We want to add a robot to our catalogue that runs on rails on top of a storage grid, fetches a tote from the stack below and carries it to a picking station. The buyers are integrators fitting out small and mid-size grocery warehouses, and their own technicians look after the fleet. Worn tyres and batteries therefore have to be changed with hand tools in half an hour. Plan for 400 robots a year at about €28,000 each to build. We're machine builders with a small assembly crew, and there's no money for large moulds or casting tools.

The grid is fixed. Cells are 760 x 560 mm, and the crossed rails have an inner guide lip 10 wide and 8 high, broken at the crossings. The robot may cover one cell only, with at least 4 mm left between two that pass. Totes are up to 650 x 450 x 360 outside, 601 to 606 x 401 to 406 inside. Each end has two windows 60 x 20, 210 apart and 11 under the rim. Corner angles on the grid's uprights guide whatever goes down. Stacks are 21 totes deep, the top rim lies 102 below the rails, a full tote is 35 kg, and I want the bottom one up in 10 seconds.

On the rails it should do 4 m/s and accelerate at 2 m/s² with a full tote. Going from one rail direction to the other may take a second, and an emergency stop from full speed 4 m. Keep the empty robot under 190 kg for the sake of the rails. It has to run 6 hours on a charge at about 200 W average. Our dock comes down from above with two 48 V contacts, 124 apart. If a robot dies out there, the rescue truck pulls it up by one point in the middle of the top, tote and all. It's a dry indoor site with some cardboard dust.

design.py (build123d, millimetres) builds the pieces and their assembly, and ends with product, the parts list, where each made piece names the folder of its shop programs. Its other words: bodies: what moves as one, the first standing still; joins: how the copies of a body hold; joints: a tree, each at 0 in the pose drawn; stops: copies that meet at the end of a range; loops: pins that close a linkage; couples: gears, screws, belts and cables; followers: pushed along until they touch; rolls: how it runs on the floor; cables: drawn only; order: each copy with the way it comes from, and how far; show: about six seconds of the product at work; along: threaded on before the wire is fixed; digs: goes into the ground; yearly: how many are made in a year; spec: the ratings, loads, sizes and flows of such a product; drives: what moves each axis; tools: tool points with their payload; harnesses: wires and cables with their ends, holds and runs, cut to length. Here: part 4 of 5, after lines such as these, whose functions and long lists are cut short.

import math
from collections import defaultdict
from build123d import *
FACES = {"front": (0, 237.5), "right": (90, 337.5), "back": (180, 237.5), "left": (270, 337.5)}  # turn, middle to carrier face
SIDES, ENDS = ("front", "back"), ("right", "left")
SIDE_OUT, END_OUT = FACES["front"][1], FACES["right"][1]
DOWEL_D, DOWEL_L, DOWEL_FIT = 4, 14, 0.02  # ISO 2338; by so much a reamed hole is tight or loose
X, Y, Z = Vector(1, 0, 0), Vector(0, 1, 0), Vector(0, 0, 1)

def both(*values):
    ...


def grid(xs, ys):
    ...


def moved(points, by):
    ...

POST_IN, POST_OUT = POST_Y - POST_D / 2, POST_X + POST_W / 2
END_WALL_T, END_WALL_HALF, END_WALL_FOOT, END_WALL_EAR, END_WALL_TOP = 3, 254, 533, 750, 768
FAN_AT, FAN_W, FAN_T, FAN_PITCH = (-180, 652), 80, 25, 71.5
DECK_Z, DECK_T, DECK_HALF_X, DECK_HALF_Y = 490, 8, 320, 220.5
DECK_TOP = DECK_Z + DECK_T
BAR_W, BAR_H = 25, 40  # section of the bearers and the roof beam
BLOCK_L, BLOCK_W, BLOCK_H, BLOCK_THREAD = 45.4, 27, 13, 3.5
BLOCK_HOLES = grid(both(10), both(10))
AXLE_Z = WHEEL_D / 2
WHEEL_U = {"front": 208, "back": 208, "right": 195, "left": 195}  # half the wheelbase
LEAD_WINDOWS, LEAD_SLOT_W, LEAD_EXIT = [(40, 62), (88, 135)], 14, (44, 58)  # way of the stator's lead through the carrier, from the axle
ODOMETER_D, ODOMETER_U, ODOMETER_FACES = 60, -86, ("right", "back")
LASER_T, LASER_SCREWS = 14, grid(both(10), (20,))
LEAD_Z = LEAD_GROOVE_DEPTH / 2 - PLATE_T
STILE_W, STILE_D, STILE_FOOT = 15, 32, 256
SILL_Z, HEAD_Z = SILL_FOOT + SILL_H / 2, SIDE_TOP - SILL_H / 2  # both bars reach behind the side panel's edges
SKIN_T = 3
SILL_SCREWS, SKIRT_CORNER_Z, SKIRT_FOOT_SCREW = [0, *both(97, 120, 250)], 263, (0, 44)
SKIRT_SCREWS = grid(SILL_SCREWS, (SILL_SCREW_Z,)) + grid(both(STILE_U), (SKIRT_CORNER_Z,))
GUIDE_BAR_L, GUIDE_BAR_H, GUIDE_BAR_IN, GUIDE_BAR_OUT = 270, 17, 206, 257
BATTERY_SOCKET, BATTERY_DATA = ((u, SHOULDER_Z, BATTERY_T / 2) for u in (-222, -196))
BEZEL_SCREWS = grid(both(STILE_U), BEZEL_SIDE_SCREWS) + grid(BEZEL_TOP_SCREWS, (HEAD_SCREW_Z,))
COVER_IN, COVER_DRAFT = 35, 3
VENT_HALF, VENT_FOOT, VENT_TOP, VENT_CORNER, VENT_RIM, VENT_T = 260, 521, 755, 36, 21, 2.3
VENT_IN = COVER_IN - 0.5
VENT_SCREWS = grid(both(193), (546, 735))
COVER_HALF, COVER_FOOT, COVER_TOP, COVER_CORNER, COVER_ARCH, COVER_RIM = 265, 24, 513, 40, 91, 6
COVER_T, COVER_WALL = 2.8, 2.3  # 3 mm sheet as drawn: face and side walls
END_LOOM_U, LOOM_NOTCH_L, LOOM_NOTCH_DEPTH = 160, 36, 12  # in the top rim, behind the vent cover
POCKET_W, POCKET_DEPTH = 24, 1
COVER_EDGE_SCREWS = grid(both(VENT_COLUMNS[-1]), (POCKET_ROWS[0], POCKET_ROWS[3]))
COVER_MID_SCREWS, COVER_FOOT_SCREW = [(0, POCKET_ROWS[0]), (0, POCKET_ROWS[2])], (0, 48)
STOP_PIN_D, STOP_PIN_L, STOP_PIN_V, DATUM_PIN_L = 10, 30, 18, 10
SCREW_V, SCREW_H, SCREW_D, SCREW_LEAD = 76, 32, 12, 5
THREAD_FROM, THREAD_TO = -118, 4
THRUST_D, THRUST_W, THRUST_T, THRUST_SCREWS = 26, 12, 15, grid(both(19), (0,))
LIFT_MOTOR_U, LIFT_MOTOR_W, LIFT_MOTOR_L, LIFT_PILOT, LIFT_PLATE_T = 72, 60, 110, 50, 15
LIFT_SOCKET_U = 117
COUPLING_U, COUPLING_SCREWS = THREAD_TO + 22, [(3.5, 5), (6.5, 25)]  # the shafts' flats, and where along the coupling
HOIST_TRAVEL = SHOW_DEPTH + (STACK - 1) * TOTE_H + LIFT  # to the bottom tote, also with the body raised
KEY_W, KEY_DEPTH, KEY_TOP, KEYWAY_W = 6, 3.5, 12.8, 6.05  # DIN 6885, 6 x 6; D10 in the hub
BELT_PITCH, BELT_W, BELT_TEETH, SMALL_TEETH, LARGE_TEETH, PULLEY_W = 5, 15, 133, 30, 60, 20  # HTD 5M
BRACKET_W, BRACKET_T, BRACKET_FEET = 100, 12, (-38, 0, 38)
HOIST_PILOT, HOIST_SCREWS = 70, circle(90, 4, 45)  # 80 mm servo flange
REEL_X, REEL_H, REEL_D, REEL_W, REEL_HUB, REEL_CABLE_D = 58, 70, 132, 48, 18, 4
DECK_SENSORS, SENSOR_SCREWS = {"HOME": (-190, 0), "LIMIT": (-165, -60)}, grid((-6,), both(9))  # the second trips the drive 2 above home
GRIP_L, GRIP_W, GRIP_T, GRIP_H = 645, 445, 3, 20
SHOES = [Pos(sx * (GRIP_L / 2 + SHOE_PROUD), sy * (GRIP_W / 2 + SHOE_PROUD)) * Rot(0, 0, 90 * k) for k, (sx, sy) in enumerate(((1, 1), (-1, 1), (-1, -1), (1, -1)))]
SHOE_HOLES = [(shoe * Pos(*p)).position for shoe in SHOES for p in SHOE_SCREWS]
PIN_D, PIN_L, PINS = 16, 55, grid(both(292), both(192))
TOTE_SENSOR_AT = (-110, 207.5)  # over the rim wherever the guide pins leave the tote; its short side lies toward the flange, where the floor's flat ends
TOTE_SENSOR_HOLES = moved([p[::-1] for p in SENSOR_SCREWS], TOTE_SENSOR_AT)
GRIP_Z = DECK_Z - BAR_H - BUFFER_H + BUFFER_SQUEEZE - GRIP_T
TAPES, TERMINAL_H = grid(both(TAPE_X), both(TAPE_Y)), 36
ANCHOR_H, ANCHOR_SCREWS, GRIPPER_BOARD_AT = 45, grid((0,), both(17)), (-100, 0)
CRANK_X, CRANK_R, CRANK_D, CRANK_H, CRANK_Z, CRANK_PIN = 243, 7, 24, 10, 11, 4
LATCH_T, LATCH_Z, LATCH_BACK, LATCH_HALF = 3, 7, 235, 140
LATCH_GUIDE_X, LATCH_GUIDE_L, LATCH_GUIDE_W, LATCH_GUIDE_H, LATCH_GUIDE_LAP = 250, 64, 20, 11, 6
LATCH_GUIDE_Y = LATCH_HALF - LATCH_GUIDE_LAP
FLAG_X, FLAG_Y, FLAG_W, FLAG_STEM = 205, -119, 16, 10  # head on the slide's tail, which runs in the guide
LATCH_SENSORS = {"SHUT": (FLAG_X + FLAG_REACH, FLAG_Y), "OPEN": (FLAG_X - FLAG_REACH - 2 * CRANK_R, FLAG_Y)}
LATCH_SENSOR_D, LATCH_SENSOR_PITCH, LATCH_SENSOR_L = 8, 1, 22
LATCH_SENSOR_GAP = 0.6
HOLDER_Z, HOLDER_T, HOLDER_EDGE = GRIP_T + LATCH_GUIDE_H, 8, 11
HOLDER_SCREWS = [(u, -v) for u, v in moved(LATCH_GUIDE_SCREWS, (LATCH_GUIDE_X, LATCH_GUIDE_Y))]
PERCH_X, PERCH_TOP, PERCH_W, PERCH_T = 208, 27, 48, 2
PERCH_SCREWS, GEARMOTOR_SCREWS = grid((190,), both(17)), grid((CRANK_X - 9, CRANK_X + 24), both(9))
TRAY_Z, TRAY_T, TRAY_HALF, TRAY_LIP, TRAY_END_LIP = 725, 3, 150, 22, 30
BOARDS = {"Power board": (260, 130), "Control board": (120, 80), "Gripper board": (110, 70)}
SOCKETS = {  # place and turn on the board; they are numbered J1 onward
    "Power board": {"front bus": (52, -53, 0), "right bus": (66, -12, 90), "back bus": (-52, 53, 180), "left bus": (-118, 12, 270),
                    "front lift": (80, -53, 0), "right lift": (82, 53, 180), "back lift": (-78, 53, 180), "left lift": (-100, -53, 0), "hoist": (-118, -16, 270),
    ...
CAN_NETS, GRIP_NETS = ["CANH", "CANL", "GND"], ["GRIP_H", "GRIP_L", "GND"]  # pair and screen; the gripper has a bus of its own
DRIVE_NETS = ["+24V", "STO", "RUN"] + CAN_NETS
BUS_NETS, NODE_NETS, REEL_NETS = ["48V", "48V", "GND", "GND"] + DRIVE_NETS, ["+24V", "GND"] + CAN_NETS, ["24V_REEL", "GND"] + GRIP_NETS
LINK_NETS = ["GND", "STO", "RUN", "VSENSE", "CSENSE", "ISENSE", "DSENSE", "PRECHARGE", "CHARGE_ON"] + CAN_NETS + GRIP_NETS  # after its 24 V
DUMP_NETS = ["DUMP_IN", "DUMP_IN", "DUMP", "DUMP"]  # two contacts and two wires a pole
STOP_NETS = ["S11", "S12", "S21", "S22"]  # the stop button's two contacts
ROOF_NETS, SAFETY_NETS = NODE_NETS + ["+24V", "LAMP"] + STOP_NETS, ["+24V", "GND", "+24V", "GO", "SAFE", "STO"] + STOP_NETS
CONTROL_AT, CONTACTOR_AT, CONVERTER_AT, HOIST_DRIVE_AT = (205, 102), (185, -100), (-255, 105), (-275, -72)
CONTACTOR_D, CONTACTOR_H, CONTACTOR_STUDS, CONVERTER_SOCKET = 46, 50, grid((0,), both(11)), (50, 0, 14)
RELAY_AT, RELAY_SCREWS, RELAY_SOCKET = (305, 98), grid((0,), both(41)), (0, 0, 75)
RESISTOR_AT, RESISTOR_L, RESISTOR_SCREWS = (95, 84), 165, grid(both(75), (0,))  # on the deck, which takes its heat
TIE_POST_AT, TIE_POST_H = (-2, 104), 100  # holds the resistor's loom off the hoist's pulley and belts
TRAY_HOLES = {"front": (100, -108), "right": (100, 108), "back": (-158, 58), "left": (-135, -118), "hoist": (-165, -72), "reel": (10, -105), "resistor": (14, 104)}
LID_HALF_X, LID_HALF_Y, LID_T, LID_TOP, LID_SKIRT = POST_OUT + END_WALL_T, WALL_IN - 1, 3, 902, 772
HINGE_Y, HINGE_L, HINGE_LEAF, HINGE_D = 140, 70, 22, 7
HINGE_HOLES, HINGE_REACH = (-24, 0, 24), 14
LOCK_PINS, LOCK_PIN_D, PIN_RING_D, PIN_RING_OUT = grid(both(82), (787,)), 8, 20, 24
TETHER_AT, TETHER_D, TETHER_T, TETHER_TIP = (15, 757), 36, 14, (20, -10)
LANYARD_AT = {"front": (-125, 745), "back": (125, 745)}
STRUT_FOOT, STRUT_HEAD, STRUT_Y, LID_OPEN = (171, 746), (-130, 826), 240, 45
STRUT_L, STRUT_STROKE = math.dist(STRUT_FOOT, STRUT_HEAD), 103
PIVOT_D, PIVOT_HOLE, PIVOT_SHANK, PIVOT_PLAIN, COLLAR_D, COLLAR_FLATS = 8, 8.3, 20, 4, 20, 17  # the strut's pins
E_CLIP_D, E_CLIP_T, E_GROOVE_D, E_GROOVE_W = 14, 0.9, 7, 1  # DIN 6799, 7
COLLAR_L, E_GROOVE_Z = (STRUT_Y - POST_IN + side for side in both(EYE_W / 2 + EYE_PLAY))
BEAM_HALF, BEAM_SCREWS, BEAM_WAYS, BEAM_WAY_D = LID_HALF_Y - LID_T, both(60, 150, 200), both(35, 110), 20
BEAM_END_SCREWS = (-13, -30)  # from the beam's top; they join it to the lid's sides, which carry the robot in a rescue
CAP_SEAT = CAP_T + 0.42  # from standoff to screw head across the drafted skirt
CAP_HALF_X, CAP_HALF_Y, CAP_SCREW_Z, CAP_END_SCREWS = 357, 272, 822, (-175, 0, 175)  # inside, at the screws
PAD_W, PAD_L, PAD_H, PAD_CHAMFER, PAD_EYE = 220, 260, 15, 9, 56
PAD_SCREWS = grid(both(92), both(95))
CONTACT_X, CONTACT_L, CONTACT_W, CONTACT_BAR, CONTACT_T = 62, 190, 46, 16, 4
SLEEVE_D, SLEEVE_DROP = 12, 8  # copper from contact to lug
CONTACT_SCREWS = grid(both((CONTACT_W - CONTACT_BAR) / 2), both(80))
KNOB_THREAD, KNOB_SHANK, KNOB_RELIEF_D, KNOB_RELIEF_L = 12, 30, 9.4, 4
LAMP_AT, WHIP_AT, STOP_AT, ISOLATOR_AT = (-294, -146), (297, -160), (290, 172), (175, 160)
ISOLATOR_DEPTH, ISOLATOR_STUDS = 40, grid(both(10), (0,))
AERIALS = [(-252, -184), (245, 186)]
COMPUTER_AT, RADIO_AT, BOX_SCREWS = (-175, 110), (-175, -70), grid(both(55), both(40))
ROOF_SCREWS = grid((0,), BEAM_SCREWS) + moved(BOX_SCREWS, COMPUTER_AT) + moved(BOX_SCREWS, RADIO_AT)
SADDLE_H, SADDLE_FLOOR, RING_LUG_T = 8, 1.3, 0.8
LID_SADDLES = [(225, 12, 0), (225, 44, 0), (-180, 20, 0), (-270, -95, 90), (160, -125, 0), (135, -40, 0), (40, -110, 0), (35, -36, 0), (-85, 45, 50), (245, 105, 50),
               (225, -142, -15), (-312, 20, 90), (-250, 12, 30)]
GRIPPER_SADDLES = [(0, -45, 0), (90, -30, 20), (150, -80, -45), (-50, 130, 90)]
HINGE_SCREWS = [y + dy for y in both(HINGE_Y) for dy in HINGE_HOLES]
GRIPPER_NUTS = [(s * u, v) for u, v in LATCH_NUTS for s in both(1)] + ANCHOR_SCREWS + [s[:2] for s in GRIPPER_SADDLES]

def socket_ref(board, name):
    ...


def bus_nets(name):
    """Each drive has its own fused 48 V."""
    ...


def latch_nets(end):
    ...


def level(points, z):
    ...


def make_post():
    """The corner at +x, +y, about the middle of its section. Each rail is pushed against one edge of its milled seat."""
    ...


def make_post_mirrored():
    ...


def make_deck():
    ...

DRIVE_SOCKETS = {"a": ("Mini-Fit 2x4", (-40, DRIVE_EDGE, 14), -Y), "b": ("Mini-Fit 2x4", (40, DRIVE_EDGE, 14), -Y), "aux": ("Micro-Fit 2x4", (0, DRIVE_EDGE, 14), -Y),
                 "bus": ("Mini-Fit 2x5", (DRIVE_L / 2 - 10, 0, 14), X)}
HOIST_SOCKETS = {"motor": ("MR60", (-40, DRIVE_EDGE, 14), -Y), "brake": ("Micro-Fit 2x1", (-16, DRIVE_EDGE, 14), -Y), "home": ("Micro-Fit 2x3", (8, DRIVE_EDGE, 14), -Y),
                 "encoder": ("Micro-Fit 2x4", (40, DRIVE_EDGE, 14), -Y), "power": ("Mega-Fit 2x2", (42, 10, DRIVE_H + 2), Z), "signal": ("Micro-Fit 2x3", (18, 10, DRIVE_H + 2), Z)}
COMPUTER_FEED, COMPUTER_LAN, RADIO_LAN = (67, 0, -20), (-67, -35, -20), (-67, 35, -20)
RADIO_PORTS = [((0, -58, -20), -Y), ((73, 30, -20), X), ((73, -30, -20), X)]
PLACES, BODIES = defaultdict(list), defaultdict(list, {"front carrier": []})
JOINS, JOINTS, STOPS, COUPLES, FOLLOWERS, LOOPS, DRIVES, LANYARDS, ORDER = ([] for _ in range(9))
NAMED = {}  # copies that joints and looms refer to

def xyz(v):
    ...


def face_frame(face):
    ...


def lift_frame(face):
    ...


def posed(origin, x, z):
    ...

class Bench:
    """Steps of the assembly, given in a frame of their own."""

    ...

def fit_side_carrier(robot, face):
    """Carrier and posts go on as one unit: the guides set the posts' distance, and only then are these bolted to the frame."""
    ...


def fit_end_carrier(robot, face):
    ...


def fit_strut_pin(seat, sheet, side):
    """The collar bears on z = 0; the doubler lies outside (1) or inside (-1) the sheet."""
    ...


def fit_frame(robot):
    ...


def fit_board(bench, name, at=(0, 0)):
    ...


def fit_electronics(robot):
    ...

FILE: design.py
def fit_gripper(robot):
    gripper = robot.aside(Pos(0, 0, GRIP_Z), "gripper")
    floor = gripper.on(Pos(0, 0, GRIP_T))
    robot.joint("hoist", "cord", "frame", (0, 0, DECK_TOP + REEL_H), -Z, "gripper", range=[0, HOIST_TRAVEL])
    gripper.clinch(gripper.put("Gripper tray"), level(GRIPPER_NUTS, 0))
    gripper.screws("Guide pin", level(PINS, 0), -Z)
    floor.screws("Button screw M6x12", level(PINS, 0))
    floor.step([floor.copy("Gripper shoe", shoe) for shoe in SHOES])
    gripper.screws("Flat screw M4x16", SHOE_HOLES, -Z)
    for turn, end in zip((0, 180), ENDS):
        half = gripper.on(Rot(0, 0, turn))
        half.on(body=f"{end} latch").put("Latch slide")
        for s in both(1):
            guide = half.on(Pos(LATCH_GUIDE_X, s * LATCH_GUIDE_Y, GRIP_T) * Rot(0, 0, 90 - 90 * s))
            guide.put("Latch guide", path=[guide.way(7 * Y), [0, 0, 60]])
        half.screws("Button screw M4x16", [(u, -v, HOLDER_Z) for u, v in HOLDER_SCREWS])
        half.put("Sensor holder", Pos(0, 0, HOLDER_Z))
        half.screws("Button screw M4x25", level(HOLDER_SCREWS, HOLDER_Z + HOLDER_T))
        NAMED[end + " latch sensors"] = half.screws("Latch sensor", level(LATCH_SENSORS.values(), LATCH_Z + LATCH_T + LATCH_SENSOR_GAP))
        half.screws("Sensor nut", level(LATCH_SENSORS.values(), HOLDER_Z + HOLDER_T))
        drive = half.aside()
        drive.put("Latch motor bracket")
        crank = drive.on(Pos(CRANK_X, 0), f"{end} crank")
        motor = drive.step([drive.copy("Latch motor", Pos(CRANK_X, 0, PERCH_TOP)), crank.copy("Latch motor shaft", Pos(0, 0, PERCH_TOP))])
        drive.screws("Button screw M3x6", level(GEARMOTOR_SCREWS, PERCH_TOP - PERCH_T), -Z)
        disc = crank.put("Latch crank", Pos(0, 0, CRANK_Z), -Z)
        JOINS.append([crank.put("Crank pin", Pos(CRANK_R, 0, CRANK_Z - 5), -Z), disc, "press"])
        crank.screws("Set screw M4x8", [(0, 10.5, CRANK_Z + CRANK_H / 2)], Y)
        half.fit(f"{end} latch drive", drive)
        half.screws("Button screw M4x8", level(PERCH_SCREWS, GRIP_T + PERCH_T))
        crank.joint(crank.body, "hinge", "gripper", (0, 0, PERCH_TOP), range=[0, 180])
        half.joint(f"{end} latch", "slide", "gripper", (CRANK_X, 0, LATCH_Z), -X, range=[0, 2 * CRANK_R])
        LOOPS.append({"between": [f"{end} latch", crank.body], "type": "slot", "at": crank.point(CRANK_R, 0, LATCH_Z + LATCH_T / 2), "axis": [0, 0, 1], "along": [0, 1, 0]})
        DRIVES.append({"joint": crank.body, "by": motor, "rated": 0.18, "peak": 0.5, "speed": 600, "brake": True})  # no brake: the worm locks itself
        NAMED[end + " latch motor"] = motor[0]
    for p in TAPES:
        stud = floor.aside(Pos(*p))
        terminal = stud.put("Tape terminal")
        stud.put("Nut M6", way=-Z)  # the two nuts level the gripper
        floor.fit(terminal.lower(), stud)
    gripper.screws("Lock nut M6", level(TAPES, 0), -Z)
    fit_board(floor, "Gripper board", GRIPPER_BOARD_AT)
    floor.put("Cable anchor")
    floor.screws("Button screw M4x8", level(ANCHOR_SCREWS, 3))
    NAMED["tote sensor"] = floor.put("Flat sensor", Pos(*TOTE_SENSOR_AT) * Rot(0, 0, 90))
    floor.screws("Cap screw M3x10", level(TOTE_SENSOR_HOLES, 7))
    NAMED["gripper saddles"] = floor.saddles(GRIPPER_SADDLES)
    robot.fit("gripper", gripper, -Z, DECK_Z)


def fit_lid(robot):
    """The lid hinges up once the four lock pins are drawn. Its gas strut carries it from about 7 degrees."""
    lid = robot.aside(body="lid")
    roof = lid.on(Pos(0, 0, LID_TOP))
    sheet = roof.put("Lid")
    lid.clinch(sheet, [(LID_HALF_X - LID_T, y, END_WALL_TOP + HINGE_REACH) for y in HINGE_SCREWS], -X)
    for s in both(1):
        lid.clinch(sheet, [(s * (LID_HALF_X - LID_T), y, CAP_SCREW_Z) for y in CAP_END_SCREWS], -s * X)
        lid.clinch(sheet, [(0, s * (LID_HALF_Y - LID_T), CAP_SCREW_Z)], -s * Y)
    roof.put("Roof beam", Pos(0, 0, -LID_T) * Rot(0, 0, 90), path=[[30, 0, 0], [0, 0, -180]])  # goes in beside the clinch nuts, then across
    roof.step([roof.copy("Computer", Pos(*COMPUTER_AT, -LID_T)), roof.copy("Radio", Pos(*RADIO_AT, -LID_T))], -Z, 180)
    roof.screws("Flat screw M4x12", level(ROOF_SCREWS, 0))
    for s in both(1):
        roof.screws("Button screw M5x12", [(0, s * LID_HALF_Y, z - LID_T) for z in BEAM_END_SCREWS], s * Y)
    roof.screws("Flat screw M4x10", [(x, y, 0) for x, y, _ in LID_SADDLES])
    NAMED["lid saddles"] = roof.along("Tie saddle", LID_SADDLES, -LID_T, -Z)
    roof.along("Lock nut M4", LID_SADDLES, -LID_T - SADDLE_FLOOR, -Z, 90)
    roof.put("Charge pad")
    roof.screws("Button screw M4x16", level(PAD_SCREWS, -LID_T), -Z)
    roof.step([roof.copy("Charge contact", Pos(x, 0, PAD_H)) for x in both(CONTACT_X)])
    roof.screws("Flat screw M4x16", level([p for x in both(CONTACT_X) for p in moved(CONTACT_SCREWS, (x, 0))], PAD_H + CONTACT_T))
    NAMED["charge studs"] = roof.screws("Flat screw M5x35", [(x, 0, PAD_H + CONTACT_T) for x in both(CONTACT_X)])
    roof.screws("Contact sleeve", [(x, 0, PAD_H) for x in both(CONTACT_X)], -Z)
    roof.screws("Lock nut M5", [(x, 0, -SLEEVE_DROP - RING_LUG_T) for x in both(CONTACT_X)], -Z)
    roof.put("Lifting knob")
    for piece, points, thread in (("Status lamp", [LAMP_AT], 22), ("Stop button", [STOP_AT], 22), ("Isolator", [ISOLATOR_AT], 40), ("Whip aerial", [WHIP_AT], 10), ("Rod aerial", AERIALS, 10)):
        roof.step([roof.copy(piece, Pos(*p)) for p in points])
        roof.screws(f"Panel nut M{thread}", level(points, -LID_T), -Z)
    roof.screws("Lock nut M5", level(moved(ISOLATOR_STUDS, ISOLATOR_AT), -ISOLATOR_DEPTH - RING_LUG_T), -Z)
    for s in both(1):
        lid.screws(f"Standoff M4x{CAP_HALF_X - LID_HALF_X:.0f}", [(s * LID_HALF_X, y, CAP_SCREW_Z) for y in CAP_END_SCREWS], s * X)
        lid.screws(f"Standoff M4x{CAP_HALF_Y - LID_HALF_Y:.0f}", [(0, s * LID_HALF_Y, CAP_SCREW_Z)], s * Y)
    foot, head = (Vector(x, STRUT_Y, z) for x, z in (STRUT_FOOT, STRUT_HEAD))
    fit_strut_pin(lid.on(posed((head.X, POST_IN, head.Z), -X, Y)), LID_T, 1)
    trim = robot.on(face_frame("left")).put("Edge trim", Pos(0, 0, LID_HALF_X - END_OUT), Y)
    JOINS.append([trim, NAMED["left wall"], "glue"])
    robot.fit("lid", lid, travel=100)
    lid = robot.on(body="lid")
    for y in both(HINGE_Y):
        hinge = robot.on(posed((LID_HALF_X, y, END_WALL_TOP), Y, X))
        hinge.step([hinge.copy("Hinge"), hinge.copy("Hinge leaf", body="lid")])
        for s, body in ((-1, "frame"), (1, "lid")):
            hinge.on(body=body).screws("Button screw M4x8", [(x, s * HINGE_REACH, 2) for x in HINGE_HOLES])
    lid.joint("lid", "hinge", "frame", (LID_HALF_X + HINGE_D / 2, 0, END_WALL_TOP), Y, range=[0, LID_OPEN], holds_by=["Gas strut tube-1", "Gas strut rod-1"])
    STOPS.append({"joint": "lid", "at": 0, "between": ["Lid-1", trim]})
    strut = robot.on(posed(foot, head - foot, Y))
    strut.step([strut.copy("Gas strut rod", body="strut rod"), strut.copy("Gas strut tube", body="strut tube")])
    for bench, eye in ((robot, foot), (lid, head)):
        clip = bench.put("E-clip", posed((eye.X, POST_IN + E_GROOVE_Z, eye.Z), -Z, Y), path=[[0, 0, E_CLIP_D], [0, 60, 0]])
        JOINS.append([clip, NAMED[bench.body + " strut pin"], "snap"])
    strut.joint("strut rod", "hinge", "frame")
    strut.joint("strut tube", "slide", "strut rod", axis=X, range=[0, STRUT_STROKE])
    LOOPS.append({"between": ["strut tube", "lid"], "at": xyz(head), "axis": [0, 1, 0]})
    for face in SIDES:
        wall = robot.on(face_frame(face) * Pos(0, 0, POST_IN - SIDE_OUT))
        wall.step([wall.copy("Tether reel", Pos(*TETHER_AT)), wall.copy("Lanyard tab", Pos(*LANYARD_AT[face]))])
        wall.screws("Button screw M4x16", [(*TETHER_AT, TETHER_T - 3)])
        wall.screws("Button screw M4x8", [(*LANYARD_AT[face], 1)])
        for k, (u, z) in enumerate(LOCK_PINS, 1):
            pin = wall.on(Pos(u, z), f"{face} lock pin {k}")
            pin.put("Lock pin", travel=16)
            end = Vector(*LANYARD_AT[face], 0.5) + 6 * Y if u * LANYARD_AT[face][0] > 0 else Vector(*TETHER_AT, TETHER_T / 2) + TETHER_D / 2 * Y
            LANYARDS.append({"d": 0.8, "finish": "stainless steel", "through": [["frame", wall.point(*end), [0, 0, 1]], [pin.body, pin.point(0, -PIN_RING_D, PIN_RING_OUT), [0, 0, 1]]]})
            pin.joint(pin.body, "slide", "frame", range=[0, 16], loose=True)  # pulled by hand against its ball detent
    lid.put("Cap", travel=320)
    for s in both(1):
        lid.screws("Button screw M4x10", [(s * (CAP_HALF_X + CAP_SEAT), y, CAP_SCREW_Z) for y in CAP_END_SCREWS], s * X)
        lid.screws("Button screw M4x10", [(0, s * (CAP_HALF_Y + CAP_SEAT), CAP_SCREW_Z)], s * Y)


def fit_side_covers(robot, face):
    carrier = robot.on(face_frame(face), f"{face} carrier")
    door = carrier.aside()
    bezel = door.put("Battery bezel", Pos(0, 0, STILE_D))
    JOINS.append([door.put("Side panel", Pos(0, 0, STILE_D + SKIN_T)), bezel, "glue"])  # structural acrylic
    carrier.fit(f"{face} panel", door)
    carrier.screws("Button screw M4x12", level(BEZEL_SCREWS, STILE_D + SKIN_T))
    carrier.screws(f"Standoff M4x{COVER_IN}", [(*SKIRT_FOOT_SCREW, 0)])
    carrier.put("Wheel cover notched" if face in ODOMETER_FACES else "Wheel cover", Pos(0, 0, COVER_IN))
    carrier.screws("Button screw M4x16", level(SKIRT_SCREWS, COVER_IN + SKIN_T))
    carrier.screws("Button screw M4x10", [(*SKIRT_FOOT_SCREW, COVER_IN + SKIN_T)])


def fit_end_covers(robot, face):
    wall, seat = robot.on(face_frame(face)), COVER_IN - POCKET_DEPTH
    carrier = wall.on(body=f"{face} carrier")
    carrier.screws(f"Standoff M4x{seat - GUIDE_BAR_H}", level(COVER_EDGE_SCREWS, GUIDE_BAR_H))
    carrier.screws(f"Standoff M4x{seat}", level(COVER_MID_SCREWS, 0))
    carrier.screws(f"Standoff M4x{COVER_IN}", [(*COVER_FOOT_SCREW, 0)])
    carrier.put("End cover notched" if face in ODOMETER_FACES else "End cover")
    carrier.screws("Button screw M4x10", level(COVER_EDGE_SCREWS + COVER_MID_SCREWS, seat + COVER_T) + [(*COVER_FOOT_SCREW, COVER_IN + COVER_T)])
    wall.screws(f"Standoff M4x{COVER_IN}", level(VENT_SCREWS, VENT_IN - COVER_IN))
    wall.put("Vent cover")
    wall.screws("Button screw M4x10", level(VENT_SCREWS, VENT_IN + VENT_T))


HOIST_DRIVE = Pos(*HOIST_DRIVE_AT) * Rot(0, 0, 90)
ROBOT = Bench(steps=ORDER)
fit_frame(ROBOT)
for side in SIDES:
    fit_side_carrier(ROBOT, side)
for end in ENDS:
    fit_end_carrier(ROBOT, end)
fit_electronics(ROBOT)
fit_gripper(ROBOT)
fit_lid(ROBOT)
for side, end in zip(SIDES, ENDS):
    fit_side_covers(ROBOT, side)
    fit_end_covers(ROBOT, end)


# Wiring
# 48 V: two packs of 20 Ah and the charge contacts, each on AWG10 and fused at 25 A; then a 35 A main fuse, and AWG8 through isolator and contactor to the bus; 200 W mean, 2 kW peak.
# Each pack's BMS reports over CAN; its own switch is open while its data plug is out, and passes 5 A at most until pack and bar are within 1 V.
# An ideal diode keeps the roof contacts dead; behind it a switch ends the charge on the controller's word, on a stop, or with the isolator off.
# Braking charges the packs; from 56 V a chopper on the power board puts it into the brake resistor: 38 A and 2.1 kW at most, 26 A rms through the hardest stop.
# That is 870 A2s, a quarter of what melts its 40 A fuse. The controller reads the voltage behind fuse and resistor, and gives no RUN if either is open.
# The converter is fed through two diodes: by the packs behind the isolator, and by the roof contacts. So the charger, or a service supply clipped on there, starts a robot with flat packs.
# The controller then closes the charge switch, and the packs wake on its voltage; stranded, it sends them to sleep over CAN before they are empty.
# 24 V: 6 A, in four fused branches: drives and brakes 5 A; control board, computer, radio, relay and lamp 3 A; gripper 2 A; fans 1 A.
# Hub motors with their encoders, and the face's odometer or rail sensor: that face's two-channel drive, on its bus loom (20 A).
# Lift servos with their brakes and encoders: drives of their own, on the lift looms (10 A). If one of a pair trips, RUN falls and stops the other.
# Hoist motor, brake, encoder, and home and limit sensors: four sockets of the hoist drive, which has a power loom (30 A) and a signal loom.
# Latch motors, their encoders, latch sensors, tote sensor and tilt sensor: the gripper board. Fans: the power board, on the end looms. Radio: the computer's PoE port.
# CAN runs at 500 kbit/s on screened twisted pairs, ended on control and power board: stubs of 1.3 m at most and 8 m in all, where CiA 301 allows 5.5 and 27.5.
# After 2 s two separate outputs drop STO and the contactor: the spring brakes of hoist and lifts fall in, and the wheel drives short their motors. So they do when a supply fails.
HARNESSES = []
COLOURS = {"GND": "black", "+24V": "orange", "STO": "violet", "SAFE": "violet", "RUN": "pink", "U": "brown", "V": "grey", "W": "blue"}
ENCODER_NETS = ["+5V", "GND", "DATA+", "DATA-", "GND"]  # supply, RS-485 with angle and winding temperature, screen
LENGTHS = {  # free length of each stretch, in the order of the runs
    "front wheel 1": [127, 32.5],
    "front wheel 2": [127, 33],
    "front sensor": [135],
    "front lift": [375],
    "right wheel 1": [112, 33],
    "right wheel 2": [112, 32.5],
    "right sensor": [150],
    "right lift": [385],
    "back wheel 1": [127, 33],
    "back wheel 2": [127, 32.5],
    "back sensor": [150],
    "back lift": [385],
    "left wheel 1": [112, 33],
    "left wheel 2": [112, 32.5],
    "left sensor": [135],
    "left lift": [380],
    "front bus": [115, 230, 145, 95, 95, 139, 150, 140],
    "front battery": [120, 220, 87, 115, 80],
    "right bus": [170, 98, 90, 105, 325, 142, 145, 120, 140],
    "back bus": [115, 230, 145, 95, 95, 139, 150, 140],
    "back battery": [120, 220, 87, 125, 80],
    "left bus": [130, 98, 90, 105, 325, 142, 145, 105, 140],
    "hoist": [225],
    "hoist signal": [215],
    "hoist motor": [265],
    "hoist brake": [265],
    "hoist encoder": [275],
    "home sensor": [60, 255, 80],
    "reel": [310],
    "converter": [135],
    "link": [125],
    "safety": [140],
    "coil": [265],
    "contactor": [195, 145],
    "brake resistor": [255, 85],
    "roof power": [79, 255, 41, 120, 140, 280, 190, 180],
    "roof": [170, 260, 41, 250, 62, 140, 80, 85, 105, 75, 155, 80],
    "ethernet": [85, 85],
    "rod aerial-1": [145],
    "rod aerial-2": [130, 105, 315],
    "whip aerial-1": [135, 125, 70, 125],
    "gripper feed": [60],
    "right latch": [100, 100, 110, 82, 90, 75],
    "left latch": [80, 150, 135],
    "tote sensor": [120, 105],
}


def frame_of(copy):
    piece, number = copy.rsplit("-", 1)
    return Bench(PLACES[piece][int(number) - 1])


def plug(board, name):
    return {"board": f"{board}-1", "ref": socket_ref(board, name), "keyed": f"coloured sleeve marked {name}"}


def over(board, name, height=45):
    return frame_of(f"{board}-1").point(*SOCKETS[board][name][:2], height)


def end_on(copy, by, at, out, row=None, **more):
    """An end given in the coordinates of its piece."""
    piece = frame_of(copy)
    return {"on": copy, "by": by, "at": piece.point(*at), "out": piece.way(out), "row": piece.way(Z.cross(out) if row is None else row), **more}


def drive_plug(copy, name):
    kind, mouth, way = (HOIST_SOCKETS | DRIVE_SOCKETS)[name]
    return end_on(copy, kind, mouth, way, Y if way == Z else None, keyed=f"coding {name}")


def tie(saddle, bundle):
    piece = frame_of(saddle)
    return {"tie": saddle, "at": piece.point(0, 0, SADDLE_H + bundle / 2), "along": piece.way(Y)}


def wire(net, start, end, gauge, amps, coat="silicone"):
    return [net, start, end, f"AWG{gauge} {coat} {COLOURS.get(net, 'red' if amps > 1 else 'white')}", amps]


def pin_to_pin(nets, gauge, amps, a="a", b="b", first=1, shift=0, coat="silicone"):
    return [wire(net, f"{a}.{pin}", f"{b}.{pin + shift}", gauge, amps, coat) for pin, net in enumerate(nets, first)]


def screened(nets, a="a", b="b", first=1, shift=0):
    """One or two twisted pairs; the last net is the screen's drain wire."""
    kind, d = {3: ("1x2x0.25 screened twisted pair", 3.3), 5: ("2x2x0.14 screened cable", 4)}[len(nets)]
    colours = ["white", "brown", "green", "yellow"][:len(nets) - 1] + ["grey"]
    return {"kind": kind, "d": d, "from": a, "to": b, "cores": [[net, str(pin), str(pin + shift), colour, 0.05] for pin, (net, colour) in enumerate(zip(nets, colours), first)]}


def bus_wires(name, gauge, amps):
    nets = bus_nets(name)
    return pin_to_pin(nets[:4], gauge, amps / 2) + pin_to_pin(nets[4:7], 22, 0.5, first=5)


def harness(name, after, ends, runs, holds=None, cover="braid", **contents):
    lengths = iter(LENGTHS.get(name, [0] * 30))
    laid = [[item for stop in run[:-1] for item in ([stop, next(lengths)] if isinstance(stop, str) else [xyz(stop)])] + run[-1:] for run in runs]
    HARNESSES.append({"name": name, "after": after, "ends": ends, "holds": holds or {}, "runs": [{"via": via, "cover": cover} if cover else via for via in laid], **contents})


def wire_carrier(face):
    at, drive, sensor = Bench(face_frame(face)).point, NAMED[face + " drive"], NAMED[face + " sensor"]
    for k, s, name in ((1, -1, "a"), (2, 1, "b")):
        ends = {"a": end_on(NAMED[f"{face} wheel {k}"], "lead", (-LEAD_EXIT[1], 0, LEAD_Z), -X, pitch=1), "b": drive_plug(drive, name)}
        way = [at(s * (WHEEL_U[face] - LEAD_WINDOWS[1][0] - 4), AXLE_Z, LEAD_Z), at(s * 74, AXLE_Z + 4, 6), "t"]
        harness(f"{face} wheel {k}", sensor, ends, [["a", *way, "b"]], {"t": tie(NAMED[face + " wheel saddles"][k - 1], 6.5)}, "sleeve",
                wires=pin_to_pin("UVW", 18, 6, coat="PTFE"), cables=[screened(ENCODER_NETS, first=4)])
    if face in ODOMETER_FACES:
        lead, way, contents = end_on(sensor, "lead", (0, 18, 20), Y), [at(-70, 75, 23), at(-15, 105, 20)], {"cover": None, "cables": [screened(ENCODER_NETS)]}
    else:
        lead, way, contents = end_on(sensor, "lead", (-15, 18, LASER_T / 2), -X), [at(20, 70, 16)], {"cover": "sleeve", "wires": pin_to_pin(["+24V", "GND", "RAIL"], 24, 0.05, shift=5)}
    harness(f"{face} sensor", sensor, {"a": lead, "b": drive_plug(drive, "aux")}, [["a", *way, "b"]], **contents)

def wire_side(face, bus_saddle, battery_saddle):
    at, name = Bench(face_frame(face)).point, f"{face} bus"
    holds = {"tray": tie(bus_saddle, BUS_D)} | {f"s{k}": tie(saddle, BUS_D) for k, saddle in enumerate(NAMED[face + " saddles"])}
    run = ["a", at(52, 780, -160), "tray", at(52, 728, -62), at(62, 685, -25), at(105, 675, 10), "s5", at(245, 670, 12), "s4", "s3", "s2", "s1", at(271, SILL_Z, 12), at(255, 218, 12), "s0", "b"]
    ends = {"a": plug("Power board", name), "b": drive_plug(NAMED[face + " drive"], "bus")}
    harness(name, WIRED, ends, [run], holds, wires=bus_wires(name, 16, 12), cables=[screened(CAN_NETS, first=8)])
    name = f"{face} battery"  # it flexes between the ties on tray and carrier, and lies still from there to the plugs
    ends = {"a": plug("Power board", name) | XT60_CUP, "b": end_on(NAMED[name], "XT90", BATTERY_SOCKET, Y, X, keyed="polarised housing"),
            "c": plug("Power board", f"{face} pack data"), "d": end_on(NAMED[name], "Micro-Fit 2x2", BATTERY_DATA, Y, X, keyed="polarised housing")}
    runs = [["a", at(-60, 785, -160), "tray", at(-60, 728, -62), at(-68, 685, -25), at(-108, 676, 10), "carrier", "b"], ["c", at(-70, 772, -165), "tray"], ["carrier", "d"]]
    harness(name, WIRED, ends, runs, {"tray": tie(battery_saddle, 11), "carrier": tie(NAMED[name + " saddle"], 11)}, cables=[screened(CAN_NETS, "c", "d")],
            wires=pin_to_pin(["GND", f"BAT_{face[0].upper()}"], 10, 15) + pin_to_pin(["GND>ENABLE"], 22, 0.01, "c", "d", first=4))


def wire_end(face, edge, inner):
    at, name, wall = Bench(face_frame(face)).point, f"{face} bus", NAMED[face + " wall saddle"]
    holds = {"tray": tie(inner, BUS_D), "edge": tie(edge, BUS_D), "wall": tie(wall, BUS_D), "fork": {"at": at(-25, 700, 12), "along": [0, 0, -1]}}
    holds |= {f"s{k}": tie(copy, BUS_D) for k, copy in enumerate(NAMED[face + " saddles"])}
    ends = {"a": plug("Power board", name), "b": drive_plug(NAMED[face + " drive"], "bus"), "c": plug("Power board", f"{face} fan"), "fan": end_on(NAMED[face + " fan"], "lead", (FAN_W / 2, 15, 8), X)}
    runs = [["a", at(-18, 785, -205), "tray", "edge", at(-25, 736, -5), "fork", at(-5, 658, 12), "wall", at(130, 630, 14), at(END_LOOM_U, 560, 12), at(END_LOOM_U, COVER_TOP, 10), "s1", "s0", at(140, 215, 13), "b"],
            ["c", at(-32, 765, -195), "tray"], ["fork", at(-50, 668, 8), "fan"]]
    harness(name, WIRED, ends, runs, holds, wires=bus_wires(name, 16, 12) + pin_to_pin(["24V_FANS", "GND"], 24, 0.1, "c", "fan"), cables=[screened(CAN_NETS, first=8)])


def through(hole):
    return [(*TRAY_HOLES[hole], TRAY_Z + dz) for dz in (20, -30)]


def wire_lift(face):
    name, at = f"{face} lift", Bench(lift_frame(face)).point
    ends = {"a": plug("Power board", name), "b": end_on(NAMED[face + " lift motor"], "Mini-Fit 2x5", (LIFT_MOTOR_W / 2 + 4, 0, LIFT_SOCKET_U - LIFT_MOTOR_U), X, keyed="reaches only its own motor")}
    run = ["a", over("Power board", name), *through(face), (*TRAY_HOLES[face], DECK_TOP + 110), at(LIFT_SOCKET_U + 8, SCREW_V + 85, SCREW_H + 12), "b"]
    harness(name, WIRED, ends, [run], wires=bus_wires(name, 18, 5), cables=[screened(CAN_NETS, first=8)])


def wire_hoist():
    drive, motor, (x, y) = NAMED["Hoist drive"], NAMED["hoist motor"], TRAY_HOLES["hoist"]
    harness("hoist", WIRED, {"a": plug("Power board", "hoist"), "b": drive_plug(drive, "power")}, [["a", (-150, -18, 805), (-250, -28, 810), "b"]], wires=pin_to_pin(bus_nets("hoist")[:4], 12, 10.5))
    harness("hoist signal", WIRED, {"a": plug("Power board", "hoist signal"), "b": drive_plug(drive, "signal")}, [["a", (-150, -40, 790), (-255, -52, 795), "b"]],
            wires=pin_to_pin(DRIVE_NETS[:3], 22, 0.7), cables=[screened(CAN_NETS, first=4)])
    for name, dx, dy, contents in (("motor", 0, -6, {"cover": "sleeve", "wires": pin_to_pin("UVW", 12, 19)}), ("brake", 8, 3, {"cover": "twisted", "wires": pin_to_pin(["+24V", "BRAKE"], 22, 0.5)}),
                                   ("encoder", 0, 8, {"cover": None, "cables": [screened(ENCODER_NETS)]})):
        ends = {"a": end_on(motor, "lead", (50, 0, 2 * dy - 130), X, pitch=1.5), "b": drive_plug(drive, name)}
        way = [(x + 10, y + dy, 630), (x + dx, y + dy, TRAY_Z), (x - 15, y + 0.6 * HOIST_SOCKETS[name][1][0], TRAY_Z + 34)]
        harness(f"hoist {name}", WIRED, ends, [["a", *way, "b"]], **contents)
    ends = {net: end_on(sensor, "lead", (2, -13, 3.5), -Y) for net, sensor in zip(DECK_SENSORS, NAMED["deck sensors"])} | {"b": drive_plug(drive, "home")}
    runs = [["HOME", "fork", (x - 8, y + 3, TRAY_Z - 10), (x - 15, y + 5, TRAY_Z + 14), "b"], ["LIMIT", (x - 5, y - 10, DECK_TOP + 18), "fork"]]
    harness("home sensor", WIRED, ends, runs, {"fork": {"at": [x - 15, y + 20, 540], "along": [0, 0, 1]}}, "sleeve",
            wires=[core for k, net in enumerate(DECK_SENSORS) for core in pin_to_pin(["+24V", "GND", net], 24, 0.05, net, shift=3 * k)])
    ends = {"a": plug("Power board", "reel"), "b": end_on("Cable reel-1", "lead", (REEL_X, -REEL_W / 2 - REEL_HUB, REEL_H), -Y)}
    harness("reel", WIRED, ends, [["a", (15, -75, 770), *through("reel"), (30, -85, 590), "b"]], cover="sleeve", wires=pin_to_pin(REEL_NETS[:2], 22, 1), cables=[screened(GRIP_NETS, first=3)])


def wire_tray():
    ends = {"a": plug("Power board", "converter"), "b": end_on("Converter-1", "Mini-Fit 2x2", CONVERTER_SOCKET, X)}
    harness("converter", WIRED, ends, [["a", (-118, 72, 778), (-160, 103, 748), "b"]], wires=pin_to_pin(["48V_AUX", "GND", "24V_IN", "GND"], 18, 5))
    harness("link", WIRED, {"a": plug("Power board", "link"), "b": plug("Control board", "link")}, [["a", (131, 78, 790), "b"]],
            wires=pin_to_pin(["24V_LINK>+24V"] + LINK_NETS[:9], 22, 1.5), cables=[screened(CAN_NETS, first=11), screened(GRIP_NETS, first=14)])
    ends = {"a": plug("Control board", "safety"), "b": end_on("Safety relay-1", "pluggable 3.81 10", RELAY_SOCKET, Z, Y)}
    harness("safety", WIRED, ends, [["a", (258, 108, 800), (280, 100, 835), "b"]], wires=pin_to_pin(SAFETY_NETS, 22, 0.3))
    ends = {"a": plug("Control board", "coil"), "b": end_on("Contactor-1", "lead", (CONTACTOR_D / 2, 0, 30), X)}
    harness("coil", WIRED, ends, [["a", (215, 70, 778), (195, 0, 770), (232, -75, 758), "b"]], cover="twisted", wires=pin_to_pin(["SAFE", "COIL"], 22, 0.2))
    ends = {"a": plug("Power board", "contactor")} | {name: end_on("Contactor-1", "ring M5", (*stud, CONTACTOR_H), X, Z) for name, stud in zip("bc", CONTACTOR_STUDS)}
    harness("contactor", WIRED, ends, [["a", (215, -50, 765), (245, -90, 782), "b"], ["a", (195, -45, 770), (225, -70, 785), "c"]], cover=None,
            wires=[wire("BUS", "a.2", "b.1", 8, 28), wire("ISO", "a.1", "c.1", 8, 28)])
    ends = {"a": plug("Power board", "brake resistor"), "b": end_on("Brake resistor-1", "lead", (15 - RESISTOR_L / 2, 18, 18), -X, pitch=5)}
    holds = {"post": {"tie": NAMED["tie post"], "at": frame_of(NAMED["tie post"]).point(10, 0, TIE_POST_H - 10), "along": [0, 0, -1]}}
    harness("brake resistor", WIRED, ends, [["a", (16, 78, 785), *through("resistor"), "post", "b"]], holds, "sleeve", wires=pin_to_pin(DUMP_NETS, 12, 13))


def wire_roof():
    (*_, low_power, low_signal), (power, signal, middle, side, whip, rod_aerial, near_whip, near_rod, lamp, stop, far_whip, lan, bend) = NAMED["tray saddles"], NAMED["lid saddles"]
    under = LID_TOP - LID_T - BAR_H / 2
    ends = {"a": plug("Power board", "isolator"), "b": plug("Power board", "charge") | XT60_CUP}
    ends |= {name: end_on("Isolator-1", "ring M5", (*stud, -ISOLATOR_DEPTH), -Y, -Z) for name, stud in zip(("in", "out"), ISOLATOR_STUDS)}
    ends |= {name: {"on": stud, "by": "ring M5", "at": [x, 0, LID_TOP - SLEEVE_DROP], "out": out, "row": [0, 0, -1]}
             for name, stud, x, out in zip(("minus", "plus"), NAMED["charge studs"], both(CONTACT_X), ([0, 1, 0], [1, 0, 0]))}
    runs = [["a", "tray", (310, 12, 810), "lid", "fork", "plus"], ["b", (145, 20, 785), "tray"], ["fork", (100, 30, under), (0, 35, under), (-50, 36, under + 6), "minus"],
            ["fork", (135, 40, 866), (160, 110, 860), "in"], ["fork", (150, 35, 862), (182, 110, 860), "out"]]
    harness("roof power", "@lid", ends, runs, {"tray": tie(low_power, 15), "lid": tie(power, 15), "fork": {"at": [185, 12, under + 3], "along": [-1, 0, 0]}},
            wires=[wire("ISO", "a.2", "out.1", 8, 28), wire("MAIN", "a.1", "in.1", 8, 28), wire("GND", "b.1", "minus.1", 10, 20), wire("CHARGE", "b.2", "plus.1", 10, 20)])
    ends = {"a": plug("Control board", "roof"), "computer": end_on("Computer-1", "Micro-Fit 2x3", COMPUTER_FEED, X),
            "lamp": end_on("Status lamp-1", "lead", (0, 0, -20), -Z, X), "stop": end_on("Stop button-1", "ferrule", (0, -10, -36), -Y, pitch=3.5)}
    runs = [["a", (172, 55, 772), "tray", (310, 44, 810), "lid", "fork", (90, 95, under + 8), (0, 110, under), "y", "computer"], ["fork", (160, 62, 880), (210, 80, 886), "to stop", (280, 130, 872), "stop"],
            ["y", (-66, 85, under), "to lamp", "middle", "bend", (-285, -15, 866), (-280, -55, 862), "side", (-282, -132, 865), "lamp"]]
    holds = {"tray": tie(low_signal, 8), "lid": tie(signal, 8), "middle": tie(middle, 4), "bend": tie(bend, 4), "side": tie(side, 4), "to lamp": tie(lamp, 4), "to stop": tie(stop, 5),
             "fork": {"at": [185, 44, under + 8], "along": [-1, 0, 0]}, "y": {"at": [-40, 110, under], "along": [-1, 0, 0]}}
    harness("roof", "@lid", ends, runs, holds, wires=pin_to_pin(ROOF_NETS[:2], 22, 0.9, b="computer") + pin_to_pin(ROOF_NETS[5:7], 22, 0.05, b="lamp", first=6, shift=-5)
            + pin_to_pin(STOP_NETS, 22, 0.05, b="stop", first=8, shift=-7), cables=[screened(CAN_NETS, b="computer", first=3)])
    ends = {"a": end_on("Computer-1", "RJ45", COMPUTER_LAN, -X), "b": end_on("Radio-1", "RJ45", RADIO_LAN, -X)}
    harness("ethernet", "Panel nut M10-3", ends, [["a", "t", "b"]], {"t": tie(lan, 4)}, None, cables=[{"kind": "Cat6", "d": 4, "from": "a", "to": "b", "amps": 0.25}])
    ways = [[(-185, -180, 855), (-230, -186, 838)], [(0, -35, under), "t0", "t1", (175, -10, 850), (205, 100, 840), (236, 172, 836)], [(0, -110, under), "t0", "t1", "t2", (258, -150, 855), (282, -156, 838)]]
    for aerial, port, way, saddles in zip(("Rod aerial-1", "Rod aerial-2", "Whip aerial-1"), RADIO_PORTS, ways, ((), (near_rod, rod_aerial), (near_whip, whip, far_whip))):
        ends = {"a": end_on("Radio-1", "SMA", *port), "b": end_on(aerial, "SMA", (0, 0, -20), -Z, X)}
        harness(aerial.lower(), "Panel nut M10-3", ends, [["a", *way, "b"]], {f"t{k}": tie(saddle, 3) for k, saddle in enumerate(saddles)}, None, cables=[{"kind": "coax", "d": 2.6, "from": "a", "to": "b"}])


def wire_gripper():
    at, (near, far, aside, tote) = frame_of("Gripper tray-1").point, NAMED["gripper saddles"]
    ends = {"a": plug("Gripper board", "feed"), "b": end_on("Cable anchor-1", "lead", (-10, 0, 16), -X)}
    harness("gripper feed", tote, ends, [["a", at(-42, 0, 38), "b"]], cover="twisted", wires=pin_to_pin(NODE_NETS, 22, 1))
    ties = {"near": tie(near, 6), "far": tie(far, 6), "aside": tie(aside, 4)}
    for s, end, runs, fork, holds in ((1, "right", [["a", at(-55, -45, 38), "near", "far", at(135, -12, 30), "b"], ["far", "aside"]], "aside", ties), (-1, "left", [["a", at(-145, 14, 42), "b"]], "a", None)):
        ends, nets = {"a": plug("Gripper board", f"{end} latch"), "b": end_on(NAMED[end + " latch motor"], "lead", (-58, 0, 12.6), -X)}, latch_nets(end)
        wires = pin_to_pin(nets[:6], 26, 0.3)
        for k, (state, sensor) in enumerate(zip(LATCH_SENSORS, NAMED[end + " latch sensors"])):
            ends[state] = end_on(sensor, "lead", (0, 0, LATCH_SENSOR_L), Z, X, pitch=1)
            runs.append([fork, *[at(14 * k - 160, 65, 38)] * (s < 0), at(s * (LATCH_SENSORS[state][0] - 10), s * (FLAG_Y + 14), 50), state])
            wires += pin_to_pin(nets[6 + 3 * k:9 + 3 * k], 26, 0.02, b=state, first=7 + 3 * k, shift=-6 - 3 * k)
        harness(f"{end} latch", tote, ends, runs, holds, "sleeve", wires=wires)
    ends = {"a": plug("Gripper board", "tote"), "b": end_on(NAMED["tote sensor"], "lead", (2, -13, 3.5), -Y)}
    harness("tote sensor", tote, ends, [["a", at(-65, 50, 38), "t", "b"]], {"t": tie(tote, 3)}, "sleeve", wires=pin_to_pin(["+24V", "GND", "TOTE"], 24, 0.05))


WIRED = NAMED["Hoist drive"]  # the last unit on the tray
BUS_D, XT60_CUP = 10, {"mm2": 5.5}  # a drive loom across; the XT60's 4.3 solder cup takes AWG10
for face in FACES:
    wire_carrier(face)
    wire_lift(face)
for k, (side, end) in enumerate(zip(SIDES, ENDS)):
    wire_side(side, *NAMED["tray saddles"][2 * k:2 * k + 2])
    wire_end(end, *NAMED["tray saddles"][2 * k + 4:2 * k + 6])
wire_hoist()
wire_tray()
wire_roof()
wire_gripper()

# Pieces
PLATE, SHEET, POM = "aluminium 6061-T6", "aluminium 5052-H32", "acetal (POM)"
MADE = {
    (PLATE, "aluminium"): ["Post", "Post mirrored", "Deck", "Long bearer", "Short bearer", "Side carrier", "End carrier", "Stile", "Sill", "Head rail", "Guide bar", "Wheel rim",
                           "Slider", "Nut yoke", "Thrust block", "Tail block", "Lift motor plate", "Hoist stand", "Hoist bracket", "Draw block", "Tape spool", "Roof beam", "Sensor wedge", "Sensor holder"],
    (SHEET, "aluminium"): ["Side wall", "Strut wall", "Motor shield", "Side liner", "End liner", "Battery bezel", "Gripper tray", "Electronics tray", "Lid"],
    (SHEET, "#26282a paint"): ["End wall"],
    (SHEET, "#ecebef paint"): ["Side panel"],
    (PLATE, "#6c7072 paint"): ["Wheel disc"],
    ("ABS V0", "#ecebef plastic"): ["Wheel cover", "Wheel cover notched", "End cover", "End cover notched", "Vent cover"],
    ("ABS V0", "#1f9bf0 plastic"): ["Cap"],
    ("TPU", "#26282a rubber"): ["Tyre"],
    ("steel C45", "blackened steel"): ["Axle", "Hoist shaft"],
    ("wear steel 450 HB", "blackened steel"): ["Cam track"],
    ("stainless steel 303", "stainless steel"): ["Guide pin", "Latch crank", "Lifting knob", "Strut pin"],
    ("stainless steel 304", "stainless steel"): ["Latch slide", "Latch motor bracket", "Bearing keeper", "Tape clamp", "Strut doubler"],
    (POM, "white plastic"): ["Latch guide", "Gripper shoe", "Charge pad"],
    (POM, "dark grey plastic"): ["Rubbing block"],
    ("HDPE", "white plastic"): ["Tote guide", "Lead cover"],
    ("copper", "copper"): ["Charge contact"],
    ("FR4", "green plastic"): list(BOARDS),
}
PITCH = {3: 0.5, 4: 0.7, 5: 0.8, 6: 1, 8: 1.25, 10: 1, 12: 1.75, 22: 1.5, 40: 1.5}


def thread(d, start, end, male=False):
    return {"male": male, "d": d, "pitch": PITCH[d], "from": xyz(start), "to": xyz(end)}


def threads(d, z0, z1, points=((0, 0),), male=False):
    return [thread(d, (*p, z0), (*p, z1), male) for p in points]


def bought(name, grams, material="steel", finish="steel", tapped=None, **more):
    return {"bought": name, "grams": grams, "material": material, "finish": finish, **({"threads": tapped} if tapped else {}), **more}


GUIDE = "profile rail miniature 12, 270 long, with long carriages, 3.72 kN each"
BALL_SCREW = "ball screw and nut 12 x 5, thread 122 long, ends machined"
HUB_MOTOR = "frameless outrunner torque motor 142 x 30, 48 V, 4.9 N m, 12 N m peak, potted, with RS-485 encoder read head and lead"
LIFT_MOTOR = "servo motor 48 V 200 W, 60 flange, 0.64 N m, with drive, 1.3 N m spring brake and multi-turn encoder"
HOIST_MOTOR = "servo motor 48 V 750 W, 80 flange, with planetary gearbox 7:1, 4.5 N m spring brake and multi-turn encoder"
LATCH_MOTOR = "worm gear motor 24 V 100 rpm, 0.18 N m, 46 x 32, shaft 6 mm, with encoder"
ODOMETER = "measuring wheel encoder on a sprung arm, 60 wheel, 5 V, RS-485"
FAN = "axial fan 80 x 80 x 25, 24 V 2 W, 64 m3/h"
STRUT, HINGE = "gas spring with eyes 8/18, stroke 110, length 415, 400 N, damped both ways, eyes 8.1 x 10", "butt hinge 70 x 44 x 2, stainless"
PIECES = {name: {"folder": name.lower().replace(" ", "_"), "material": material, "finish": finish} for (material, finish), names in MADE.items() for name in names}
PIECES["Lifting knob"]["threads"] = threads(KNOB_THREAD, -KNOB_RELIEF_L, -KNOB_SHANK, male=True)
PIECES["Strut pin"]["threads"] = threads(PIVOT_D, -PIVOT_PLAIN, -PIVOT_SHANK, male=True)
PIECES["Roof beam"]["threads"] = threads(KNOB_THREAD, 0, -BAR_H) + threads(4, 0, -10, grid(BEAM_SCREWS, (0,)))
PIECES["Roof beam"]["threads"] += [thread(5, (s * BEAM_HALF, 0, z), (s * (BEAM_HALF - 10), 0, z)) for s, z in grid(both(1), BEAM_END_SCREWS)]
PIECES |= {
    "Rail": bought(GUIDE, 176, "bearing steel", "ground steel"),
    "Carriage": bought(GUIDE, 54, "bearing steel", "ground steel", threads(3, BLOCK_H, BLOCK_H - BLOCK_THREAD, BLOCK_HOLES)),
    "Hub motor stator": bought(HUB_MOTOR, 1380, "copper", "copper"),
    "Hub motor rotor": bought(HUB_MOTOR, 520),
    "Wheel encoder ring": bought("magnetic encoder ring 54 x 46 x 8, absolute", 35, finish="blackened steel"),
    "Hub cap": bought("end cover plug 37 x 4.3, NBR", 3, "rubber NBR", "black rubber"),
    "Housing shim": bought("shim ring for bearing outer rings 32 x 36.8 x 1", 2),
    "Bearing shim": bought("shim ring DIN 988 20 x 28 x 1", 2.3),
    "Shaft circlip": bought("shaft circlip DIN 471 20 x 1.2, groove 19 x 1.3", 1.3, "spring steel", "blackened steel"),
    "Bore circlip": bought("bore circlip DIN 472 37 x 1.5", 3.7, "spring steel", "blackened steel", flexible=True),
    "Servo drive": bought("two-channel servo drive 48 V, 2 x 10 A, 25 A peak, CANopen, quick-stop input, safe torque off, dynamic brake relays that short the windings without STO or supply", 520, "aluminium", "black paint"),
    "Hoist drive": bought("single-axis servo drive 48 V, 25 A, 60 A peak, CANopen, quick-stop input, safe torque off, home and limit inputs, 24 V brake output", 520, "aluminium", "black paint"),
    "Safety relay": bought("two-channel emergency stop relay 24 V 2 W, with cross-fault detection, one instant and two 2 s off-delayed outputs", 160, "PA6", "#e8c21a plastic"),
    "Brake resistor": bought("aluminium-housed brake resistor 1.5 ohm 200 W, 10 kJ in 5 s, with two leads a pole", 450, "aluminium", "aluminium"),
    "Odometer": bought(ODOMETER, 90, "aluminium", "black paint"),
    "Odometer wheel": bought(ODOMETER, 55, "aluminium", "aluminium"),
    "Odometer tyre": bought(ODOMETER, 5, "rubber", "black rubber"),
    "Rail sensor": bought("laser sensor 24 V with background suppression, set to 33 mm, 0.25 ms; counts the gaps in the rail's lip", 30, "ABS", "black plastic"),
    "Battery": bought("lithium-ion battery pack 48 V 20 Ah for parallel use, in an aluminium case with handle, keyed XT90 socket, 25 A fuse, and BMS protection with thermistor, "
                      "CAN, enable input, output switch that wakes on charge voltage, and 5 A equalising limiter", 9500, "aluminium", "#2c62b8 paint"),
    "Hanger screw": bought("shoulder screw DIN 923 M5 x 6", 5, tapped=threads(5, 0, -7, male=True)),
    "Cam roller": bought("stud cam follower KR16, needle roller bearing", 19, "bearing steel", tapped=threads(6, -8, -16, male=True)),
    "Roller washer": bought("support washer DIN 988 S 6 x 12 x 1.2, hardened", 0.8, "spring steel"),
    "Ball screw": bought(BALL_SCREW, 130, "bearing steel", tapped=threads(10, THREAD_TO + THRUST_W, THREAD_TO + 21, male=True)),
    "Ball nut": bought(BALL_SCREW, 137, "bearing steel"),
    "Bearing lock nut": bought("bearing lock nut M10 x 1", 8, tapped=threads(10, 0, 8)),
    "Coupling": bought("disc coupling 30 x 30, bores 8 and 14, 4 N m", 45, "aluminium", "aluminium", [thread(4, (15, 0, z), (flat + 0.5, 0, z)) for flat, z in COUPLING_SCREWS]),
    "Lift motor": bought(LIFT_MOTOR, 1450, "aluminium", "black paint"),
    "Lift motor shaft": bought(LIFT_MOTOR, 80),
    "Hoist motor": bought(HOIST_MOTOR, 4900, "aluminium", "black paint", threads(6, 0, -14, HOIST_SCREWS)),
    "Hoist motor shaft": bought(HOIST_MOTOR, 400, tapped=threads(6, BRACKET_T + 41.5, BRACKET_T + 23.5)),
    "Motor pulley": bought("timing pulley HTD 5M, 30 teeth, 15 mm belt, bore 20, keyway", 70, "aluminium", "aluminium"),
    "Shaft pulley": bought("timing pulley HTD 5M, 60 teeth, 15 mm belt, bore 20, keyway", 305, "aluminium", "aluminium", [thread(5, (21, 0, PULLEY_W + 5), (KEY_TOP, 0, PULLEY_W + 5))]),
    "Hoist belt": bought("timing belt HTD 5M, 15 wide, endless, 665 long, polyurethane with steel cords", 42, "rubber", "black rubber", flexible=True),
    "Pulley key": bought("parallel key DIN 6885 A 6 x 6 x 50", 14),
    "Drum key": bought("parallel key DIN 6885 A 6 x 6 x 20", 5),
    "Shaft end washer": bought("shaft end washer 6.6 x 28 x 3", 14),
    "Cable reel": bought("spring cable reel with gold slip ring, 8.5 m of screened 2 x 2 x 0.34 twisted-pair cable, 24 V 3 A", 1100, "PA6", "dark grey plastic"),
    "Docking buffer": bought("rubber buffer 25 x 30, 55 Shore A, stud M6 x 18", 27, "rubber", "black rubber", threads(6, 0, -18, male=True)),
    "Flat sensor": bought("flat photoelectric sensor 24 V with adjustable background suppression, NPN, with lead", 8, "ABS", "black plastic"),
    "Cable anchor": bought("moulded strain relief with flange, for 4 mm cable", 11, "PA6", "black plastic"),
    "Hoist tape": bought("stainless spring steel tape 20 x 0.15, 8.8 m, ends punched, breaks at 3.9 kN", 208, "stainless steel", "stainless steel"),
    "Tape terminal": bought("bolted end clamp for 20 mm steel tape, with stud M6", 38, "stainless steel", tapped=threads(6, 14, -14, male=True)),
    "Latch sensor": bought("inductive proximity sensor M8 x 1, 22 long, flush, 24 V, NPN, range 2, with lead", 8, "stainless steel", "stainless steel",
                           [thread(LATCH_SENSOR_D, (0, 0, LATCH_SENSOR_L), (0, 0, 0), True) | {"pitch": LATCH_SENSOR_PITCH}]),
    "Sensor nut": {"bought": f"ISO4035 M{LATCH_SENSOR_D}x{LATCH_SENSOR_PITCH}"},
    "Latch motor": bought(LATCH_MOTOR, 160, "zinc", "zinc steel", threads(3, 0, 6, moved(GEARMOTOR_SCREWS, (-CRANK_X, 0)))),
    "Latch motor shaft": bought(LATCH_MOTOR, 10),
    "Fan": bought(FAN, 44, "PBT", "black plastic"),
    "Fan rotor": bought(FAN, 30, "PBT", "dark grey plastic"),
    "Contactor": bought("sealed DC contactor 100 A, coil 24 V 4 W, M5 studs", 200, "PBT", "black plastic", threads(5, CONTACTOR_H, CONTACTOR_H + 12, CONTACTOR_STUDS, True)),
    "Converter": bought("DC-DC converter 48 V to 24 V 150 W, fused", 380, "aluminium", "aluminium"),
    "Computer": bought("fanless embedded computer 24 V 20 W with its load, CAN, and an Ethernet port that supplies PoE (802.3af, 15 W)", 650, "aluminium", "dark grey paint", threads(4, 0, -11, BOX_SCREWS)),
    "Radio": bought("5 GHz radio module, two receivers and service link, powered over Ethernet, 6 W", 480, "aluminium", "aluminium", threads(4, 0, -11, BOX_SCREWS)),
    "Rod aerial": bought("rod antenna 5 GHz, bulkhead SMA", 35, "ABS", "black plastic", threads(10, 0, -12, male=True)),
    "Whip aerial": bought("whip antenna, bulkhead SMA", 30, "ABS", "black plastic", threads(10, 0, -12, male=True)),
    "Status lamp": bought("LED dome lamp 50 mm, 24 V 1 W, green", 60, "PC", "#52f0a0 plastic", threads(22, 0, -14, male=True)),
    "Stop button": bought("emergency stop button 22 mm, 36 mm head, twist release, 2 NC, 24 V 3 A, with screw terminals", 45, "PA6", "#b0202c plastic", threads(22, 0, -14, male=True)),
    "Isolator": bought("rotary battery isolator switch 60 V 100 A, M5 studs", 190, "PA6", "black plastic", threads(40, 0, -16, male=True) + threads(5, -ISOLATOR_DEPTH, -ISOLATOR_DEPTH - 12, ISOLATOR_STUDS, True)),
    "Panel nut M10": bought("panel nut M10 x 1", 2, "brass", "brass", threads(10, 0, 3)),
    "Panel nut M22": bought("panel nut M22 x 1.5", 2, "PA6", "black plastic", threads(22, 0, 6)),
    "Panel nut M40": bought("panel nut M40 x 1.5", 6, "PA6", "black plastic", threads(40, 0, 7)),
    "Contact sleeve": bought("spacer sleeve 5.3 x 12 x 23, copper", 19, "copper", "copper"),
    "Hinge": bought(HINGE, 34, "stainless steel", "stainless steel"),
    "Hinge leaf": bought(HINGE, 28, "stainless steel", "stainless steel"),
    "Gas strut rod": bought(STRUT, 40, finish="chrome"),
    "Gas strut tube": bought(STRUT, 110, finish="black paint"),
    "E-clip": {"bought": f"DIN6799 {E_GROOVE_D}"},
    "Lock pin": bought("detent pin 8 x 6 grip, stainless, with knob and split ring", 22, "stainless steel", "dark steel"),
    "Tether reel": bought("retracting tether reel 36, with 0.8 steel cord", 18, "ABS", "light grey plastic"),
    "Lanyard tab": bought("round tab 4.3 x 12 x 1 of a wire lanyard 0.8 x 100", 0.8, "stainless steel", "stainless steel"),
    "Edge trim": bought("rubber edge trim for 3 mm sheet, with 6 mm sponge bead, 434 long", 20, "rubber", "black rubber"),
    "Tie saddle": bought("cable tie saddle 22 x 14, M4", 1.5, "PA6", "black plastic"),
    "Grommet": bought("rubber grommet for a 32 hole in 3 mm sheet", 4, "rubber", "black rubber"),
    "Crank pin": {"bought": "ISO2338 4x14"},
    "Dowel": {"bought": f"ISO2338 {DOWEL_D}x{DOWEL_L}"},
    "Datum pin": {"bought": f"ISO2338 {DOWEL_D}x{DATUM_PIN_L}"},
    "Stop pin": bought(f"hardened dowel pin ISO 8734 A {STOP_PIN_D} m6 x {STOP_PIN_L}", 18, "bearing steel", "ground steel"),
    "Washer M6": {"bought": "ISO7089 M6"},
    "Washer M8": {"bought": "ISO7089 M8"},
    "Clinch nut M4": {"bought": "CLINCH M4"},
    "Lock nut M4": {"bought": "ISO10511 M4"},
    "Lock nut M5": {"bought": "ISO7040 M5"},
    "Nut M6": {"bought": "ISO4032 M6"},
    "Lock nut M6": {"bought": "ISO7040 M6"},
    "Lock nut M8": {"bought": "ISO7040 M8"},
}
for part, share in (("inner ring", 0.35), ("outer ring", 0.65)):
    PIECES[f"Bearing 6904 {part}"] = bought("ball bearing 6904-2RS C3, 20 x 37 x 9", 37 * share, "bearing steel")
    PIECES[f"Bearing 3000 {part}"] = bought("double-row angular contact ball bearing 3000-2RS, 10 x 26 x 12", 24 * share, "bearing steel")
    PIECES[f"Bearing 608 {part}"] = {"bought": "BEARING 608"}
STANDARDS = {"Cap screw": "ISO4762", "Button screw": "ISO7380", "Flat screw": "ISO10642", "Set screw": "ISO4026"}
for name in PLACES:
    kind, _, size = name.rpartition(" ")
    if kind in STANDARDS:
        PIECES[name] = {"bought": f"{STANDARDS[kind]} {size}", "finish": "zinc steel" if kind == "Button screw" else "blackened steel"}
    elif kind == "Standoff":
        d, length = map(int, size[1:].split("x"))
        ends = threads(d, 0, -6, male=True) + threads(d, length, max(3, length - 10))
        PIECES[name] = bought(f"male-female hexagon standoff M{d} x {length} + 6, brass", round(d * d * length / 50, 1), "brass", "nickel", ends)


def hanging(d, finish, at, over_deck, over_gripper):
    return {"d": d, "finish": finish, "through": [["frame", [*at, DECK_TOP + over_deck], [0, 0, -1]], ["gripper", [*at, GRIP_Z + GRIP_T + over_gripper], [0, 0, -1]]]}


def copies(piece, shape):
    return [place * shape for place in PLACES[piece]]


if __name__ == "__main__":
    assembly = Compound(children=[
        *copies("Post", make_post()),  # Post
        *copies("Post mirrored", make_post_mirrored()),  # Post mirrored
        *copies("Deck", make_deck()),  # Deck
